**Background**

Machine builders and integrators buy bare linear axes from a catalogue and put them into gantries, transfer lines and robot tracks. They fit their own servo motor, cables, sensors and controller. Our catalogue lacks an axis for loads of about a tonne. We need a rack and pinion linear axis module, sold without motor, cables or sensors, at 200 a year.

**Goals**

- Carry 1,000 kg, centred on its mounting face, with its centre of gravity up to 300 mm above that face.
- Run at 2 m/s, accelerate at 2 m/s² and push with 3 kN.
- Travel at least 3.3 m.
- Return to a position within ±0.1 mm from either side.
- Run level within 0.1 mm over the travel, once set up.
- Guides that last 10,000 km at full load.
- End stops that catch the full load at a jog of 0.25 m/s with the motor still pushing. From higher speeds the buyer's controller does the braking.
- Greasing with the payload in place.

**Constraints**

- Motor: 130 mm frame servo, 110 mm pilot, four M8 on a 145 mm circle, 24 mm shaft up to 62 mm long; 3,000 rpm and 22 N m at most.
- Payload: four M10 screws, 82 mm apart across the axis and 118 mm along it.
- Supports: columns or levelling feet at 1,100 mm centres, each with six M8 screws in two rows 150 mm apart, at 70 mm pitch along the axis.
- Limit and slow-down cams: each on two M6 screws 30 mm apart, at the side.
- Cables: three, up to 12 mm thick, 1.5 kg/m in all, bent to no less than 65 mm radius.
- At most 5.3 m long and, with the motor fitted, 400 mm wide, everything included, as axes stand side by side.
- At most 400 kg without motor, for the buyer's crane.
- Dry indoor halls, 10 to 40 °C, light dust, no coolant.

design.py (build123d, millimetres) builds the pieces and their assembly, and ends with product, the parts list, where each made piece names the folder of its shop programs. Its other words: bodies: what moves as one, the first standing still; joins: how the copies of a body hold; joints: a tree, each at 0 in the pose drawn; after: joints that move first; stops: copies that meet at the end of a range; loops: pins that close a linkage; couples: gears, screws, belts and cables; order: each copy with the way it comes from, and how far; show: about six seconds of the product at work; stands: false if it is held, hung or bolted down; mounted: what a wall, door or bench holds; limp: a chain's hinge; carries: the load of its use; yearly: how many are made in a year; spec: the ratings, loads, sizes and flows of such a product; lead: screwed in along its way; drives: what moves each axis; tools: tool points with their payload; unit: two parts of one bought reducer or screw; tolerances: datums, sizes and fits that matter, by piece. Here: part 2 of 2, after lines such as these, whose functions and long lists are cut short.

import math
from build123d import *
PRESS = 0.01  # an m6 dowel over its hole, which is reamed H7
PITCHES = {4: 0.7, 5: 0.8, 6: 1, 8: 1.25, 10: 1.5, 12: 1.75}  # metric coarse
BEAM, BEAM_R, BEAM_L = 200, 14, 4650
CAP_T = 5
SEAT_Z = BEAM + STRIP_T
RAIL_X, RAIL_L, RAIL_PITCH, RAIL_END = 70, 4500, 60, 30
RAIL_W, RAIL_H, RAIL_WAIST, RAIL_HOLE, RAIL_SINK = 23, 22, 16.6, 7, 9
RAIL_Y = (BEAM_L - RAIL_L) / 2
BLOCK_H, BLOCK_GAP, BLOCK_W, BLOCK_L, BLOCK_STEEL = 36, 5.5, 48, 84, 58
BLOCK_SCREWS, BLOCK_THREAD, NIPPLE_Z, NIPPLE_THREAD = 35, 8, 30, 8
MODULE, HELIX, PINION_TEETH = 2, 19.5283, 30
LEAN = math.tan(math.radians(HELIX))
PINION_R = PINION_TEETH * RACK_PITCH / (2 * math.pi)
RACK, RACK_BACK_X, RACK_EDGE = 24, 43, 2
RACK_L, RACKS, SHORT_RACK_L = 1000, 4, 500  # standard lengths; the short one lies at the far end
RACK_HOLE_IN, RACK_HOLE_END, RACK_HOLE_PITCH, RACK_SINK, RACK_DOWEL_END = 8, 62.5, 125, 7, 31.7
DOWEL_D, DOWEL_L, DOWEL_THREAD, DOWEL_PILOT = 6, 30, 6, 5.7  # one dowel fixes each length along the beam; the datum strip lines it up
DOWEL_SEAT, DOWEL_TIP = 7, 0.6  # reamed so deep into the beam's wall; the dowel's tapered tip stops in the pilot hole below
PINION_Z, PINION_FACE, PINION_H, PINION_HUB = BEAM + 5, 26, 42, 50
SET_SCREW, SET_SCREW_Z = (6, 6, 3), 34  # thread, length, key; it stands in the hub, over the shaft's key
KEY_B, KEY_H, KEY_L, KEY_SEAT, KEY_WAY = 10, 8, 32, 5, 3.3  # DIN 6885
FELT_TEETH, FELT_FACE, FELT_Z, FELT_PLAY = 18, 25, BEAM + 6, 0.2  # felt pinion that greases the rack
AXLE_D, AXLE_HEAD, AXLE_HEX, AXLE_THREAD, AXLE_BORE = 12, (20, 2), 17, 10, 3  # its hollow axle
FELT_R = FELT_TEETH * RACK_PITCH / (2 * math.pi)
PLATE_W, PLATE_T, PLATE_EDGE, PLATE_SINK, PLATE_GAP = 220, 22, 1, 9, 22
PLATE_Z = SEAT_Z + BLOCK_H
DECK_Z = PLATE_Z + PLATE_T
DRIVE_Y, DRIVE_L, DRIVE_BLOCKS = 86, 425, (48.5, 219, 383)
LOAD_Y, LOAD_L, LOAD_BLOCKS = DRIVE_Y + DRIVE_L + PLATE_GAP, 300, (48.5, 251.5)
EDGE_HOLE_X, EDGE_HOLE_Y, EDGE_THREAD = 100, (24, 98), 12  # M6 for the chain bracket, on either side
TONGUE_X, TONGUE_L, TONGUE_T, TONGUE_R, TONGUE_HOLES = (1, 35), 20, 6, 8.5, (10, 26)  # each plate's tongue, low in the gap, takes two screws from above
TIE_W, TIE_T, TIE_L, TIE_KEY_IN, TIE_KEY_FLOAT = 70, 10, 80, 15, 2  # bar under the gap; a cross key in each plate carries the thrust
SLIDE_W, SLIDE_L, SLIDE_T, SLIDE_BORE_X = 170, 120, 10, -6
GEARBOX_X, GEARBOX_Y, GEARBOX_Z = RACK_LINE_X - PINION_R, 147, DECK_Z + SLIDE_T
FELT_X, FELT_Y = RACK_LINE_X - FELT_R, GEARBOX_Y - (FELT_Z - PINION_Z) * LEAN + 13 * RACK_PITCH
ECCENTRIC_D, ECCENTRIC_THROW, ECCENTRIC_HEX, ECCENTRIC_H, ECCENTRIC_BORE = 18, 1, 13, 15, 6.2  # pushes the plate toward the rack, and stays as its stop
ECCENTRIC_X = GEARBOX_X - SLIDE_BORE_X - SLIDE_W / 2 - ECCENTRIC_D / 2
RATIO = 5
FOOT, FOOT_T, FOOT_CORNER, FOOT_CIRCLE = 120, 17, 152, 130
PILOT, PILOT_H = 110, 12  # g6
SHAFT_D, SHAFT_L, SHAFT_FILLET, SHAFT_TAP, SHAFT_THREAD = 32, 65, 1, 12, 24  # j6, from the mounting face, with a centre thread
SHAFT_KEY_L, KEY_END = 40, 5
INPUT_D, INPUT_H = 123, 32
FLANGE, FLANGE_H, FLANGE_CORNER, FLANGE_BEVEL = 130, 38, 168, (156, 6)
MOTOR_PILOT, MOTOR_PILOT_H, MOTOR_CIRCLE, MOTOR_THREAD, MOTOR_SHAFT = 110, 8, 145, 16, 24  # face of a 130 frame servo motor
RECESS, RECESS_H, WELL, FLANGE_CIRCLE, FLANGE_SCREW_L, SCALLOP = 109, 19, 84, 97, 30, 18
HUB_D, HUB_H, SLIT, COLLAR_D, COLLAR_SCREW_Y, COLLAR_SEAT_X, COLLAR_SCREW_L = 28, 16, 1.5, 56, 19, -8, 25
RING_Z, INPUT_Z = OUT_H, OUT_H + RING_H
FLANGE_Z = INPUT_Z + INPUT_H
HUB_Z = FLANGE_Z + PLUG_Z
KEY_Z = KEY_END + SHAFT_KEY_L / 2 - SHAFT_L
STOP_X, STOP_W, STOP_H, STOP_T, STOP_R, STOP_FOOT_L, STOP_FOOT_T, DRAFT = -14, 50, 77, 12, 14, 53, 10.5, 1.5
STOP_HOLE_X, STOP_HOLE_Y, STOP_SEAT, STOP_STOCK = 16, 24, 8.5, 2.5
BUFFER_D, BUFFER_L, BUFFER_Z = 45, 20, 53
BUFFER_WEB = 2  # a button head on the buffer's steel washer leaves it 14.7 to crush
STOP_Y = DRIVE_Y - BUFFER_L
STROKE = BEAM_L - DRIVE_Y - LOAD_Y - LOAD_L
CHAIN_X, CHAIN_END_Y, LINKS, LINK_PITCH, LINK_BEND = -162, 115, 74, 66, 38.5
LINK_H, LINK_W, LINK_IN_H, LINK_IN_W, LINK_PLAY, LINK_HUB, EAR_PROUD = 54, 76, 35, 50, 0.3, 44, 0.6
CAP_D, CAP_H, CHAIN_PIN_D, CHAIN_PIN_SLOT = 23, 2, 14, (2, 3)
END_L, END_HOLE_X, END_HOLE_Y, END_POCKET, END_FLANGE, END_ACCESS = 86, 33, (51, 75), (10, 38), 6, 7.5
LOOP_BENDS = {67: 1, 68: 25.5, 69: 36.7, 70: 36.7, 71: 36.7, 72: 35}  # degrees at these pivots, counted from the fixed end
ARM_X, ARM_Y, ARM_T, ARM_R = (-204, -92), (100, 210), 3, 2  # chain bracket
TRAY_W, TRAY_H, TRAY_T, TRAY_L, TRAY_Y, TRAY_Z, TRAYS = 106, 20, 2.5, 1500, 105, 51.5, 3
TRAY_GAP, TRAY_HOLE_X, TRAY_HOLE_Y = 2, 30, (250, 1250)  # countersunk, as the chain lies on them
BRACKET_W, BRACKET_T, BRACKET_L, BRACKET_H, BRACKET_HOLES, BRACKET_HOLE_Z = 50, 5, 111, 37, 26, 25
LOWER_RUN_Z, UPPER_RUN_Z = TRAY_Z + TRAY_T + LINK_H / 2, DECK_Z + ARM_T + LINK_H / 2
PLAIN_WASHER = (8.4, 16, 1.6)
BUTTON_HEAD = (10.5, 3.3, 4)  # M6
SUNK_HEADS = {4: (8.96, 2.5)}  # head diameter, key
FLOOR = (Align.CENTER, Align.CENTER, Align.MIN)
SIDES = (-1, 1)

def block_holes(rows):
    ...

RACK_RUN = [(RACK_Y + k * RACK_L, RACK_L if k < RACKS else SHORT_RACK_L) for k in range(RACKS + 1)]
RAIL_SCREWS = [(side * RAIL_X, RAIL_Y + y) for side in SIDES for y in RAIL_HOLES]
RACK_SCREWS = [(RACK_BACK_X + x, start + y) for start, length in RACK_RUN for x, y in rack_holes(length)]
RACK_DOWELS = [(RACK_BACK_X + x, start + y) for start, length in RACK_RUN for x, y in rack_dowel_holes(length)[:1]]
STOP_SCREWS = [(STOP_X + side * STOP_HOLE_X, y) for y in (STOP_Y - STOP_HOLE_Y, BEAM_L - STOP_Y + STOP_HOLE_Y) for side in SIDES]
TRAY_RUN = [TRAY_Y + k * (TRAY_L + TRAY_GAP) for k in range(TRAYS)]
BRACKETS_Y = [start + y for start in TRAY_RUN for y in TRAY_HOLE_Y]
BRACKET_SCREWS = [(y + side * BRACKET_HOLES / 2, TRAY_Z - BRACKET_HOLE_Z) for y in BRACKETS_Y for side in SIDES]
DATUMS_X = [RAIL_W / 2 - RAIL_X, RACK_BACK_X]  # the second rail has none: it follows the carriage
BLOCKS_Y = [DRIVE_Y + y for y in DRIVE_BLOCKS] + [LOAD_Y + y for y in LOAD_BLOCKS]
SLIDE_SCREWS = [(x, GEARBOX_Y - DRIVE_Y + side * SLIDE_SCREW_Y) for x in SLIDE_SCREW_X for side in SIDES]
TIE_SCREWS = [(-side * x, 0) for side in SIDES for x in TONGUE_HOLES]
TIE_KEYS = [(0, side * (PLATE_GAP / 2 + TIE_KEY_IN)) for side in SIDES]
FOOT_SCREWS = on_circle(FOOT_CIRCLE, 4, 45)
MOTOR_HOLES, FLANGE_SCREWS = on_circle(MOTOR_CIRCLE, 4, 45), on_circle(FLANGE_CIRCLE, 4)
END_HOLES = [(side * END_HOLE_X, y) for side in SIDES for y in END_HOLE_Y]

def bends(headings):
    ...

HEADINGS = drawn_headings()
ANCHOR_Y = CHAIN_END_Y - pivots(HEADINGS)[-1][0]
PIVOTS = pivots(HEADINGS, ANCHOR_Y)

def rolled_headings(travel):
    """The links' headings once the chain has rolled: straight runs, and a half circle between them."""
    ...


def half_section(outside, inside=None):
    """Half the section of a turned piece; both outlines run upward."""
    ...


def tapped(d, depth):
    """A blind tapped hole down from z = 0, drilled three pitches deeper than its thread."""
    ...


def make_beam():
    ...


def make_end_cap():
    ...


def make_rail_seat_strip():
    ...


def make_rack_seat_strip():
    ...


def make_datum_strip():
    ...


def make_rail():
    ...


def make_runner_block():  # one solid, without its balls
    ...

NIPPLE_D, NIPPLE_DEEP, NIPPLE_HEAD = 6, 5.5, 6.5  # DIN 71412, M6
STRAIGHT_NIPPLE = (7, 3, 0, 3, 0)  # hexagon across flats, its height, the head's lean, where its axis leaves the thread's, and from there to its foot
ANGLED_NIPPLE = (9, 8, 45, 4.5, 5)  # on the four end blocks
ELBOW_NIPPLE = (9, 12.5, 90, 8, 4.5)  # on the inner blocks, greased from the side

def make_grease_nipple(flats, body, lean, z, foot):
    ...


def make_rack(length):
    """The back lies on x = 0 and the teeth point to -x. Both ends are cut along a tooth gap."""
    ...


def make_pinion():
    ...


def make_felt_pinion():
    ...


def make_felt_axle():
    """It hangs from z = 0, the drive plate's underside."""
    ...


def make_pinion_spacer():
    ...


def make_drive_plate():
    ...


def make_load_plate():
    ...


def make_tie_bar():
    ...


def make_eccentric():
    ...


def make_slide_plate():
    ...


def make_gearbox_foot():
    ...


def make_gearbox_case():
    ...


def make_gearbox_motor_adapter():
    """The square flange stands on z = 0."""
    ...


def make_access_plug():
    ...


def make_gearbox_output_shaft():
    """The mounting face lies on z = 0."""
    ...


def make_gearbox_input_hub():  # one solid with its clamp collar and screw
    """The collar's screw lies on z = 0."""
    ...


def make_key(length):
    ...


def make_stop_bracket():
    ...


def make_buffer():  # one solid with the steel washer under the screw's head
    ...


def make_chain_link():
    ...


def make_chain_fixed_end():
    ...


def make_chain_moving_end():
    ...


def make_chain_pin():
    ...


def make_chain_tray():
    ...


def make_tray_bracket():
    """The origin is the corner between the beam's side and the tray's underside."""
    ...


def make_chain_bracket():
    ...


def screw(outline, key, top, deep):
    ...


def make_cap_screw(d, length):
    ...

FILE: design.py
def make_button_screw(d, length):
    head, high, key = BUTTON_HEAD
    return screw([(d, -length, 0.1 * d), (d, 0), (head, 0), (head, 0.15 * high), (0.9 * head, 0.4 * high), (0.7 * head, 0.75 * high), (0.47 * head, high)], key, high, 0.6 * high)


def make_countersunk_screw(d, length):
    head, key = SUNK_HEADS[d]
    return screw([(d, -length, 0.1 * d), (d, (d - head) / 2), (head, 0)], key, 0, 0.4 * d)


def make_set_screw(d, length, key):
    return screw([(d, -length, 0.1 * d), (d, 0)], key, 0, 0.4 * length)


def make_lock_nut():  # M4, with a nylon insert
    with BuildPart() as nut:
        with BuildSketch():
            RegularPolygon(3.5, 6, major_radius=False)
        extrude(amount=3.2)
        with Locations((0, 0, 3.2)):
            Cone(3.3, 2.8, 1.8, align=FLOOR)
        Hole(4 / 2)
    return nut.part


def make_washer(size):
    with BuildPart() as washer:
        with BuildSketch():
            Circle(size[1] / 2)
            Circle(size[0] / 2, mode=Mode.SUBTRACT)
        extrude(amount=size[2])
    return washer.part


def make_dowel(d, length):  # ISO 8734
    with BuildPart() as pin:
        revolve(half_section([(0.9 * d, 0), (d, 0.2 * d), (d, length, 0.05 * d)]))
    return pin.part


def make_pull_dowel():  # ISO 8735: an M4 screw draws it when a rack is changed
    plain = make_dowel(DOWEL_D + PRESS, DOWEL_L)
    with BuildPart() as pin:
        add(plain)
        with Locations((0, 0, DOWEL_L)):
            add(tapped(4, DOWEL_THREAD), mode=Mode.SUBTRACT)
    return pin.part


def in_gearbox(z, x=0, y=0, turn=(0, 0, 0)):
    return Location((GEARBOX_X + x, GEARBOX_Y + y, GEARBOX_Z + z), turn)


if __name__ == "__main__":
    cap, rail, block, rack = make_end_cap(), make_rail(), make_runner_block(), make_rack(RACK_L)
    rail_strip, datum_strip = make_rail_seat_strip(), make_datum_strip()
    nipple, angled, elbow = (make_grease_nipple(*form) for form in (STRAIGHT_NIPPLE, ANGLED_NIPPLE, ELBOW_NIPPLE))
    stop, buffer, tray, bracket = make_stop_bracket(), make_buffer(), make_chain_tray(), make_tray_bracket()
    link, chain_pin = make_chain_link(), make_chain_pin()
    m4x16, m6x12, m6x20, m6x25, m6x30 = (make_cap_screw(*size) for size in ((4, 16), (6, 12), (6, 20), (6, 25), (6, 30)))
    m8x16, m8x20, m8x25 = (make_cap_screw(8, length) for length in (16, 20, 25))
    tray_screw, buffer_screw, nut = make_countersunk_screw(4, 8), make_button_screw(6, 16), make_lock_nut()
    slide_washer, key, dowel, flange_screw = make_washer(PLAIN_WASHER), make_key(KEY_L), make_pull_dowel(), make_cap_screw(6, FLANGE_SCREW_L)
    blocks = [Location((side * RAIL_X, y, SEAT_Z), (0, 0, 180 * (y > LOAD_Y))) for y in BLOCKS_Y for side in SIDES]
    outward = [180 * ((side < 0) != (y > LOAD_Y)) for y in BLOCKS_Y for side in SIDES]
    ports = [place * Location((0, -BLOCK_L / 2, NIPPLE_Z), (90, 0, turn)) for place, turn in zip(blocks, outward)]
    stops = [Location((STOP_X, STOP_Y, BEAM)), Location((STOP_X, BEAM_L - STOP_Y, BEAM), (0, 0, 180))]
    block_screws = [(x, DRIVE_Y + y) for x, y in block_holes(DRIVE_BLOCKS)] + [(x, LOAD_Y + y) for x, y in block_holes(LOAD_BLOCKS)]
    chain_ends = [(ANCHOR_Y, LOWER_RUN_Z - LINK_H / 2, TRAY_T), (CHAIN_END_Y, UPPER_RUN_Z - LINK_H / 2, ARM_T)]
    tie_y = LOAD_Y - PLATE_GAP / 2

    assembly = Compound(children=[
        Location((0, 0, 0)) * make_beam(),  # Beam-1
        *[Location((0, y, BEAM / 2), (turn, 0, 0)) * cap for y, turn in ((CAP_T, 90), (BEAM_L - CAP_T, -90))],  # End cap
        *[Location((x, BEAM_L / 2, BEAM)) * datum_strip for x in DATUMS_X],  # Datum strip
        *[Location((-side * DATUMS_X[0], BEAM_L / 2, BEAM), (0, 0, 180 * (side > 0))) * rail_strip for side in SIDES],  # Rail seat strip
        Location((RACK_BACK_X, BEAM_L / 2, BEAM)) * make_rack_seat_strip(),  # Rack seat strip-1
        *[Location((side * RAIL_X, RAIL_Y, SEAT_Z)) * rail for side in SIDES],  # Guide rail
        *[Location((x, y, SEAT_Z + RAIL_H - RAIL_SINK)) * m6x25 for x, y in RAIL_SCREWS],  # Rail screw
        *[Location((RACK_BACK_X, y, SEAT_Z)) * rack for y, _ in RACK_RUN[:RACKS]],  # Rack
        Location((RACK_BACK_X, RACK_RUN[-1][0], SEAT_Z)) * make_rack(SHORT_RACK_L),  # Short rack-1
        *[Location((x, y, SEAT_Z + RACK - RACK_SINK)) * m6x30 for x, y in RACK_SCREWS],  # Rack screw
        *[Location((x, y, BEAM - DOWEL_SEAT - DOWEL_TIP)) * dowel for x, y in RACK_DOWELS],  # Rack dowel
        *[place * stop for place in stops],  # Stop bracket
        *[Location((x, y, BEAM + STOP_SEAT)) * m8x20 for x, y in STOP_SCREWS],  # Stop screw
        *[place * Location((0, 0, BUFFER_Z), (-90, 0, 0)) * buffer for place in stops],  # Buffer
        *[place * Location((0, BUFFER_WEB, BUFFER_Z), (-90, 0, 0)) * buffer_screw for place in stops],  # Buffer screw
        *[Location((-BEAM / 2, y, TRAY_Z)) * bracket for y in BRACKETS_Y],  # Drag chain tray bracket
        *[Location((-BEAM / 2 - BRACKET_T, y, z), (0, -90, 0)) * m6x12 for y, z in BRACKET_SCREWS],  # Tray bracket screw
        *[Location((CHAIN_X, y, TRAY_Z)) * tray for y in TRAY_RUN],  # Drag chain tray
        *[Location((CHAIN_X + side * TRAY_HOLE_X, y, TRAY_Z + TRAY_T)) * tray_screw for y in BRACKETS_Y for side in SIDES],  # Tray screw
        *[place * block for place in blocks],  # Runner block
        *[port * angled for port in ports[:2] + ports[-2:]],  # Angled grease nipple
        *[port * elbow for port in ports[2:-2]],  # Elbow grease nipple
        Location((0, DRIVE_Y, PLATE_Z)) * make_drive_plate(),  # Drive plate-1
        Location((0, LOAD_Y, PLATE_Z)) * make_load_plate(),  # Load plate-1
        *[Location((x, y, DECK_Z - PLATE_SINK)) * m6x20 for x, y in block_screws],  # Block screw
        Location((0, tie_y, PLATE_Z - TIE_T / 2)) * make_tie_bar(),  # Tie bar-1
        *[Location((x, tie_y + y, PLATE_Z - KEY_SEAT)) * key for x, y in TIE_KEYS],  # Tie key
        *[Location((x, tie_y + y, PLATE_Z + TONGUE_T)) * m8x16 for x, y in TIE_SCREWS],  # Tie screw
        Location((FELT_X, FELT_Y, PLATE_Z)) * make_felt_axle(),  # Felt pinion axle-1
        Location((FELT_X, FELT_Y, FELT_Z)) * make_felt_pinion(),  # Felt pinion-1
        Location((FELT_X, FELT_Y, DECK_Z)) * nipple,  # Grease nipple-1
        Location((ECCENTRIC_X, GEARBOX_Y - ECCENTRIC_THROW, DECK_Z)) * make_eccentric(),  # Eccentric-1
        Location((ECCENTRIC_X, GEARBOX_Y, DECK_Z + ECCENTRIC_H)) * m6x25,  # Eccentric screw-1
        in_gearbox(-SLIDE_T, -SLIDE_BORE_X) * make_slide_plate(),  # Slide plate-1
        *[Location((x, DRIVE_Y + y, GEARBOX_Z)) * slide_washer for x, y in SLIDE_SCREWS],  # Slide washer
        *[Location((x, DRIVE_Y + y, GEARBOX_Z + PLAIN_WASHER[2])) * m8x25 for x, y in SLIDE_SCREWS],  # Slide screw
        *[in_gearbox(FOOT_T, x, y) * m8x25 for x, y in FOOT_SCREWS],  # Gearbox screw
        in_gearbox(0) * make_gearbox_foot(),  # Gearbox foot-1
        in_gearbox(RING_Z) * make_gearbox_case(),  # Gearbox case-1
        in_gearbox(FLANGE_Z) * make_gearbox_motor_adapter(),  # Gearbox motor adapter-1
        *[in_gearbox(FLANGE_Z + FLANGE_H - RECESS_H, x, y) * flange_screw for x, y in FLANGE_SCREWS],  # Flange screw
        in_gearbox(HUB_Z, -FLANGE / 2, COLLAR_SCREW_Y, (0, -90, 0)) * make_access_plug(),  # Access plug-1
        in_gearbox(HUB_Z) * make_gearbox_input_hub(),  # Gearbox input hub-1
        in_gearbox(0) * make_gearbox_output_shaft(),  # Gearbox output shaft-1
        in_gearbox(KEY_Z, SHAFT_D / 2 - KEY_SEAT, 0, (0, 90, 0)) * make_key(SHAFT_KEY_L),  # Key-1
        in_gearbox(PINION_Z + PINION_H - GEARBOX_Z) * make_pinion_spacer(),  # Pinion spacer-1
        in_gearbox(PINION_Z - GEARBOX_Z) * make_pinion(),  # Pinion-1
        in_gearbox(PINION_Z + SET_SCREW_Z - GEARBOX_Z, SHAFT_D / 2 - KEY_SEAT + KEY_H + SET_SCREW[1], 0, (0, 90, 0)) * make_set_screw(*SET_SCREW),  # Pinion screw with thread lock-1
        Location((ARM_X[0], ARM_Y[0], DECK_Z)) * make_chain_bracket(),  # Chain bracket-1
        *[Location((-EDGE_HOLE_X, DRIVE_Y + y, DECK_Z + ARM_T)) * m6x12 for y in EDGE_HOLE_Y],  # Chain bracket screw
        Location((CHAIN_X, *PIVOTS[0])) * make_chain_fixed_end(),  # Chain fixed end-1
        *[Location((CHAIN_X, *pivot), (-heading, 0, 0)) * link for pivot, heading in zip(PIVOTS, HEADINGS)],  # Chain link
        Location((CHAIN_X, *PIVOTS[-1]), (180, 0, 0)) * make_chain_moving_end(),  # Chain moving end-1
        *[Location((CHAIN_X + side * (LINK_W / 2 - CAP_H + LINK_PLAY), *pivot), (0, side * 90, 0)) * chain_pin for pivot in PIVOTS for side in SIDES],  # Chain pin
        *[Location((CHAIN_X + x, start + y, z + END_FLANGE)) * m4x16 for start, z, _ in chain_ends for x, y in END_HOLES],  # Chain end screw
        *[Location((CHAIN_X + x, start + y, z - sheet), (180, 0, 0)) * nut for start, z, sheet in chain_ends for x, y in END_HOLES],  # Chain end nut
    ])


# The product

def copies(name, last, first=1, step=1):
    return [f"{name}-{k}" for k in range(first, last + 1, step)]


def put(names, way, travel):
    return {"put": [names] if isinstance(names, str) else names, "from": way, "travel": travel}


def made(name, material, finish):
    return {name: {"folder": name.lower().replace(" ", "_"), "material": material, "finish": finish}}


def female(start, end, d=6):
    return {"male": False, "d": d, "pitch": PITCHES[d], "from": start, "to": end}


def seconds_to(travel):
    """The time from rest to this place on a full stroke, at 2 m/s and 2 m/s2."""
    ramp = SPEED**2 / (2 * ACCELERATION)
    if travel > STROKE - ramp:
        return STROKE / SPEED + SPEED / ACCELERATION - math.sqrt(2 * (STROKE - travel) / ACCELERATION)
    return math.sqrt(2 * travel / ACCELERATION) if travel < ramp else (travel + ramp) / SPEED


def stroke_show():
    steps = round(6 * STROKE / LINK_PITCH)
    places = [STROKE * k / steps for k in range(steps + 1)]
    poses, drawn = [], bends(HEADINGS)
    for travel in places:
        lie = bends(rolled_headings(travel) if travel else HEADINGS)
        poses.append({"input": round(travel / FEED * RATIO, 3), **{f"chain {k + 1}": round(now - drawn[k], 4) for k, now in enumerate(lie)}})
    times = [seconds_to(b) - seconds_to(a) for a, b in zip(places, places[1:])]
    return [{"move": pose, "seconds": round(seconds, 4), "steady": True} for pose, seconds in [*zip(poses[1:], times), *zip(poses[-2::-1], times[::-1])]]


PAYLOAD, SPEED, ACCELERATION, THRUST, JOG_STOP = 1000, 2000, 2000, 3000, 14000
FEED = math.radians(PINION_R)  # mm a degree of the pinion
UP, DOWN, LEFT, RIGHT, NEAR, FAR = [0, 0, 1], [0, 0, -1], [-1, 0, 0], [1, 0, 0], [0, -1, 0], [0, 1, 0]
BLOCKS, PINS = 2 * len(BLOCKS_Y), 2 * len(PIVOTS)
NIPPLES = [*copies("Angled grease nipple", 2), *copies("Elbow grease nipple", BLOCKS - 4), *copies("Angled grease nipple", 4, 3)]
SEAT_STRIPS = [*copies("Rail seat strip", 2), "Rack seat strip-1"]
RACK_LENGTHS = [*copies("Rack", RACKS), "Short rack-1"]
WHITE, BLACK, BRIGHT = "#e6e6e2 paint", "blackened steel", "aluminium"
GUIDE = f"profile rail and carriage 25, low pattern, {BLOCK_H} high, 4500 long, 26.5 kN"
CHAIN = "drag chain 35 x 50, pitch 66, radius 100, open crossbars"
GEARBOX = "planetary servo gearbox 120, ratio 5, 290 N m, 4000 rpm, 5 arcmin, radial load 6700 N, keyed shaft 32 x 65, adapter for a 130 frame"
GEARBOX_HOUSING = ["Gearbox foot-1", "Gearbox case-1", "Gearbox motor adapter-1", *copies("Flange screw", len(FLANGE_SCREWS)), "Access plug-1"]
FELT = "felt lubricating pinion, module 2, 18 teeth, helical, on a hollow M8 axle"
SCREWS = {"Rail screw": "M6x25", "Rack screw": "M6x30", "Stop screw": "M8x20", "Eccentric screw": "M6x25", "Tray bracket screw": "M6x12", "Block screw": "M6x20",
          "Tie screw": "M8x16", "Slide screw": "M8x25", "Gearbox screw": "M8x25", "Chain bracket screw": "M6x12", "Chain end screw": "M4x16"}

# Cap screws are of class 12.9. Those on the carriage go in with medium thread lock, but for the chain end's.
# The axis is sold bare: the buyer's servo motor, with its encoder and brake, and its cables through the chain are no part of it.
product = {
    "name": "Rack and pinion linear axis module, bare axis without motor",
    "yearly": 200,
    "pieces": {
        **made("Beam", "structural steel S355", WHITE), **made("End cap", "mild steel S235", WHITE),
        **made("Rail seat strip", "mild steel S235", "steel"), **made("Rack seat strip", "mild steel S235", "steel"), **made("Datum strip", "mild steel S235", WHITE),
        **made("Stop bracket", "alloy steel 42CrMo4", "zinc steel"),
        **made("Drag chain tray", "steel DC01", WHITE), **made("Drag chain tray bracket", "mild steel S235", WHITE), **made("Chain bracket", "structural steel S355", WHITE),
        **made("Drive plate", "steel C45", BLACK), **made("Load plate", "steel C45", BLACK),
        **made("Tie bar", "mild steel S235", BLACK), **made("Slide plate", "structural steel S355", "zinc steel"),
        **made("Eccentric", "steel C45", BLACK), **made("Pinion spacer", "steel C45", BLACK),
        "Gearbox foot": {"bought": GEARBOX, "material": "steel and aluminium", "finish": BRIGHT, "grams": 1800},
        "Gearbox case": {"bought": GEARBOX, "material": "steel", "finish": BLACK, "grams": 2400},
        "Gearbox motor adapter": {"bought": GEARBOX, "material": "aluminium", "finish": BRIGHT, "grams": 1845,
                                  "threads": [female([x, y, FLANGE_H], [x, y, FLANGE_H - MOTOR_THREAD], 8) for x, y in MOTOR_HOLES]},
        "Flange screw": {"bought": GEARBOX, "material": "steel", "finish": BLACK, "grams": 9.5},
        "Access plug": {"bought": GEARBOX, "material": "rubber", "finish": "black rubber", "grams": 1.1},
        "Gearbox input hub": {"bought": GEARBOX, "material": "steel", "finish": "steel", "grams": 468},
        "Gearbox output shaft": {"bought": GEARBOX, "material": "alloy steel 42CrMo4", "finish": "steel", "grams": 810,
                                 "threads": [female([0, 0, -SHAFT_L], [0, 0, SHAFT_THREAD - SHAFT_L], SHAFT_TAP)]},
        **{name: {"bought": f"helical rack, module 2, 24 x 24 x {length}, right-hand, induction hardened, flanks ground, grade 6", "material": "steel C45, hardened", "finish": BLACK, "grams": grams}
           for name, length, grams in (("Rack", RACK_L, 4000), ("Short rack", SHORT_RACK_L, 2000))},
        "Pinion": {"bought": "helical pinion, module 2, 30 teeth, left-hand, bore 32 P6 with keyway and M6 cross hole, case hardened, flanks ground, grade 6",
                   "material": "case-hardened steel 16MnCr5", "finish": "steel", "grams": 610,
                   "threads": [female([PINION_HUB / 2, 0, SET_SCREW_Z], [SHAFT_D / 2 + KEY_WAY, 0, SET_SCREW_Z], SET_SCREW[0])]},
        "Felt pinion": {"bought": FELT, "material": "felt", "finish": "dark grey felt", "grams": 10},
        "Felt pinion axle": {"bought": FELT, "material": "steel", "finish": BLACK, "grams": 43,
                             "threads": [{"male": True, "d": 8, "pitch": PITCHES[8], "from": [0, 0, 0], "to": [0, 0, AXLE_THREAD]}]},
        "Guide rail": {"bought": GUIDE, "material": "bearing steel", "finish": "dark grey steel", "grams": 14400},
        "Runner block": {"bought": GUIDE, "material": "bearing steel", "finish": BLACK, "grams": 450,
                         "threads": [female([i * BLOCK_SCREWS / 2, j * BLOCK_SCREWS / 2, BLOCK_H], [i * BLOCK_SCREWS / 2, j * BLOCK_SCREWS / 2, BLOCK_H - BLOCK_THREAD]) for i in SIDES for j in SIDES]
                         + [female([0, -BLOCK_L / 2, NIPPLE_Z], [0, NIPPLE_THREAD - BLOCK_L / 2, NIPPLE_Z])]},
        **{name: {"bought": f"grease nipple M6, DIN 71412 {form}", "material": "zinc steel", "finish": "zinc steel", "grams": grams,
                  "threads": [{"male": True, "d": NIPPLE_D, "pitch": PITCHES[6], "from": [0, 0, -NIPPLE_DEEP], "to": [0, 0, 0]}]}
           for name, form, grams in (("Grease nipple", "A, straight", 3.1), ("Angled grease nipple", "B, 45 degrees", 6.1), ("Elbow grease nipple", "C, 90 degrees", 8.3))},
        "Buffer": {"bought": "polyurethane buffer 45 x 20 with a bonded steel washer", "material": "polyurethane", "finish": "#b9a83e plastic", "grams": 38},
        "Chain link": {"bought": CHAIN, "material": "PA6-GF30", "finish": "black plastic", "grams": 85},
        "Chain fixed end": {"bought": CHAIN, "material": "PA6-GF30", "finish": "black plastic", "grams": 100},
        "Chain moving end": {"bought": CHAIN, "material": "PA6-GF30", "finish": "black plastic", "grams": 100},
        "Chain pin": {"bought": CHAIN, "material": "PA6", "finish": "#f0c400 plastic", "grams": 2.8},
        "Rack dowel": {"bought": "hardened dowel pin 6 m6 x 30 with M4 extraction thread, ISO 8735", "material": "hardened steel, 60 HRC", "finish": "ground steel", "grams": 5.9},
        **{name: {"bought": f"parallel key DIN6885 A 10 x 8 x {length}, steel C45", "material": "steel C45", "finish": "bright steel", "grams": grams}
           for name, length, grams in (("Key", SHAFT_KEY_L, 23.7), ("Tie key", KEY_L, 18.7))},
        "Buffer screw": {"bought": "ISO7380 M6x16", "finish": BLACK},
        "Slide washer": {"bought": "ISO7089 M8", "finish": BLACK},
        **{name: {"bought": f"ISO4762 {size}", "finish": "zinc steel" if name == "Chain end screw" else BLACK} for name, size in SCREWS.items()},
        "Pinion screw with thread lock": {"bought": "ISO4026 M6x6", "finish": BLACK},
        "Tray screw": {"bought": "ISO10642 M4x8"},
        "Chain end nut": {"bought": "ISO10511 M4"},
    },
    "bodies": {
        "frame": ["Beam-1"],
        "carriage": ["Drive plate-1", "Load plate-1", "Tie bar-1", *copies("Tie key", 2), *copies("Tie screw", len(TIE_SCREWS)), *copies("Runner block", BLOCKS), *NIPPLES,
                     "Felt pinion axle-1", "Grease nipple-1", "Eccentric-1", "Eccentric screw-1",
                     *copies("Block screw", 4 * BLOCKS), "Slide plate-1", *copies("Slide washer", 4), *copies("Slide screw", 4), *copies("Gearbox screw", 4),
                     *GEARBOX_HOUSING, "Chain bracket-1", *copies("Chain bracket screw", 2), "Chain moving end-1",
                     *copies("Chain pin", PINS, PINS - 1), *copies("Chain end screw", 8, 5), *copies("Chain end nut", 8, 5)],
        "felt pinion": ["Felt pinion-1"],
        "input shaft": ["Gearbox input hub-1"],
        "output shaft": ["Gearbox output shaft-1", "Key-1", "Pinion spacer-1", "Pinion-1", "Pinion screw with thread lock-1"],
        **{f"link {k}": [f"Chain link-{k}", *copies("Chain pin", 2 * k, 2 * k - 1)] for k in range(1, LINKS + 1)},
    },
    "joins": [
        *[[cap, "Beam-1", "weld"] for cap in copies("End cap", 2)],  # MAG all round, ground flush
        *[[strip, "Beam-1", "weld"] for strip in copies("Datum strip", 2)],  # stitches along the back edge
        *[[strip, "Beam-1", "glue"] for strip in SEAT_STRIPS],  # on a true tube, as here, the bed has no thickness
        *[[pin, other, "press"] for k, pin in enumerate(copies("Rack dowel", len(RACK_DOWELS))) for other in ("Beam-1", "Rack seat strip-1", RACK_LENGTHS[k])],
        ["Pinion-1", "Gearbox output shaft-1", "press"],
    ],
    "joints": [
        {"name": "travel", "type": "slide", "on": "frame", "moves": "carriage", "at": [RAIL_X, LOAD_Y, PLATE_Z], "axis": FAR, "range": [0, STROKE],
         "after": {f"chain {k + 1}": 0 for k in range(rolled_headings(STROKE).count(0))}},
        {"name": "input", "type": "hinge", "on": "carriage", "moves": "input shaft", "at": [GEARBOX_X, GEARBOX_Y, GEARBOX_Z + INPUT_Z + INPUT_H / 2], "axis": DOWN,
         "after": {f"chain {k + 1}": 0 for k in range(min(LOOP_BENDS))}},
        {"name": "pinion", "type": "hinge", "on": "carriage", "moves": "output shaft", "at": [GEARBOX_X, GEARBOX_Y, GEARBOX_Z], "axis": DOWN},
        {"name": "felt pinion", "type": "hinge", "on": "carriage", "moves": "felt pinion", "at": [FELT_X, FELT_Y, FELT_Z + FELT_FACE / 2], "axis": DOWN},
        *[{"name": f"chain {k + 1}", "type": "hinge", "on": f"link {k}" if k else "frame", "moves": f"link {k + 1}", "at": [CHAIN_X, *PIVOTS[k]], "axis": LEFT,
           "range": [-bend, LINK_BEND - bend], "limp": True} for k, bend in enumerate(bends(HEADINGS))],
    ],
    "loops": [{"between": [f"link {LINKS}", "carriage"], "at": [CHAIN_X, *PIVOTS[-1]], "axis": LEFT}],
    "stops": [{"joint": "travel", "at": 0, "between": ["Drive plate-1", "Buffer-1"]}, {"joint": "travel", "at": STROKE, "between": ["Load plate-1", "Buffer-2"]}],
    "couples": [
        {"follows": "pinion", "drive": "input", "ratio": 1 / RATIO, "between": ["Gearbox output shaft-1", "Gearbox input hub-1"], "unit": True},
        {"follows": "travel", "drive": "pinion", "ratio": FEED, "between": ["Rack-1", "Pinion-1"]},
        {"follows": "felt pinion", "drive": "travel", "ratio": 1 / math.radians(FELT_R), "between": ["Felt pinion-1", "Rack-1"]},
    ],
    "drives": [],  # the buyer's servo turns the input: 22 N m at peak, 3000 rpm
    "stands": False, "mounted": ["Beam-1"],
    "tools": [{"on": "Load plate-1", "at": [0, LOAD_Y + LOAD_L / 2, DECK_Z], "payload_kg": PAYLOAD}],
    "carries": [{"on": ["Load plate-1"], "newtons": 9.81 * PAYLOAD}],
    "order": [
        {"put": ["Beam-1"]}, put("End cap-1", NEAR, 30), put("End cap-2", FAR, 30), put(copies("Datum strip", 2), UP, 20), put(SEAT_STRIPS, UP, 20),
        put(copies("Guide rail", 2), UP, 40), put(copies("Rail screw", len(RAIL_SCREWS)), UP, 40),
        *[put(name, UP, 40) for name in RACK_LENGTHS],

        put(copies("Rack screw", len(RACK_SCREWS)), UP, 40), put(copies("Rack dowel", len(RACK_DOWELS)), UP, 40),
        *[step for k in range(BLOCKS, 0, -1) for y in [BLOCKS_Y[(k - 1) // 2]] for step in (  # an elbow can't be turned in over the rail
            {"group": f"block {k}", "steps": [{"put": [f"Runner block-{k}"]}, put(NIPPLES[k - 1], FAR if y > LOAD_Y else NEAR, 15)]},
            put(f"@block {k}", NEAR, y + BLOCK_L))],
        {"group": "drive plate", "steps": [{"put": ["Tie bar-1"]}, put(copies("Tie key", 2), UP, 20), put("Drive plate-1", UP, 30), put(copies("Tie screw", 2), UP, 40),
                                           put(["Felt pinion axle-1", "Felt pinion-1"], DOWN, 30), put("Grease nipple-1", UP, 20)]},
        put("@drive plate", [0, -math.sin(math.radians(HELIX)), math.cos(math.radians(HELIX))], 60), put(copies("Block screw", 8 * len(DRIVE_BLOCKS)), UP, 40),
        put("Load plate-1", UP, 60), put(copies("Block screw", 4 * BLOCKS, 8 * len(DRIVE_BLOCKS) + 1), UP, 40), put(copies("Tie screw", 4, 3), UP, 40),
        {"group": "gearbox", "steps": [
            {"put": [*GEARBOX_HOUSING, "Gearbox input hub-1", "Gearbox output shaft-1"]},  # as delivered, greased for life
            # the warmed pinion is drawn home by the shaft's centre thread, so that no bearing takes the push
            put("Key-1", RIGHT, 15), put("Pinion spacer-1", DOWN, 60), put("Pinion-1", DOWN, 50), put("Pinion screw with thread lock-1", RIGHT, 20),
            put("Slide plate-1", DOWN, 70),
            # the foot's screws come in from the side, under the motor flange, and take a ball-end driver
            *[{"put": [f"Gearbox screw-{k}"], "path": [[0, 0, 27], [x, y, 0]]} for k, (x, y) in enumerate(FOOT_SCREWS, 1)]]},
        {**put("@gearbox", UP, 70), "lead": -2 * math.pi * PINION_R / LEAN, "at": [GEARBOX_X, GEARBOX_Y, GEARBOX_Z]},
        put("Eccentric-1", LEFT, 30), put("Eccentric screw-1", UP, 40), put(copies("Slide washer", 4), UP, 40), put(copies("Slide screw", 4), UP, 40),
        *[step for k, way in ((1, FAR), (2, NEAR)) for step in (
            {"group": f"stop {k}", "steps": [{"put": [f"Stop bracket-{k}"]}, put(f"Buffer-{k}", way, 30), put(f"Buffer screw-{k}", way, 40)]},
            put(f"@stop {k}", [-v for v in way], 80))],
        put(copies("Stop screw", 4), UP, 30),
        put(copies("Drag chain tray bracket", len(BRACKETS_Y)), LEFT, 30), put(copies("Tray bracket screw", len(BRACKET_SCREWS)), LEFT, 20),
        *[put(name, UP, 40) for name in copies("Drag chain tray", TRAYS)], put(copies("Tray screw", 2 * len(BRACKETS_Y)), UP, 20),
        put("Chain bracket-1", LEFT, 40), put(copies("Chain bracket screw", 2), UP, 20),
        {"group": "drag chain", "steps": [{"put": ["Chain fixed end-1"]},
                                          *[put(f"Chain link-{k}", [0, -math.cos(a), math.sin(a)], LINK_PITCH) for k, a in enumerate(map(math.radians, HEADINGS), 1)],
                                          put("Chain moving end-1", FAR, LINK_PITCH), put(copies("Chain pin", PINS, 1, 2), LEFT, 20), put(copies("Chain pin", PINS, 2, 2), RIGHT, 20)]},
        {"put": ["@drag chain"], "path": [[0, 0, 25], [-120, 0, 0]]},
        put(copies("Chain end screw", 8), UP, 70), put(copies("Chain end nut", 8), DOWN, 20),
    ],
    "tolerances": {
        # each rack, once set, is the jig for its dowel's hole
        "together": [["Beam", "Rack seat strip"]],
        "Beam": {"general": "ISO 2768-mK", "datums": [[0, BEAM_L / 2, BEAM], [-BEAM / 2, BEAM_L / 2, BEAM / 2]],
                 "features": [{"at": [x, y, BEAM - 3], "d": 6, "position": 0.8} for x, y in RAIL_SCREWS + RACK_SCREWS]},
        "Slide plate": {"general": "ISO 2768-mK", "datums": [[SLIDE_W / 2 - 10, 0, SLIDE_T], [SLIDE_BORE_X + PILOT / 2, 0, SLIDE_T / 2]],
                        "features": [{"at": [SLIDE_BORE_X, 0, SLIDE_T / 2], "d": PILOT, "size": "H7"}]},
    },
    "show": stroke_show(),
    "spec": {"size": [None, None, GEARBOX_Z + FLANGE_Z + FLANGE_H], "grams": 325000,
             "loads": [{"on": "Stop bracket-1", "newtons": JOG_STOP, "way": NEAR, "at": [STOP_X, STOP_Y, BEAM + BUFFER_Z]}],
             "flows": [{"of": "grease", "in": [FELT_X, FELT_Y, DECK_Z], "out": [FELT_X, FELT_Y + AXLE_D / 2 - 1, FELT_Z + FELT_FACE / 2]}],
             "mates": [["Gearbox motor adapter-1", f"PCD {MOTOR_CIRCLE}"]],
             "work": [{"drive": "input", "by": "motor", "out": "travel", "travel": round(360 * FEED / RATIO), "newtons": THRUST, "rated": 22000}]},  # travel in one turn of the motor
}
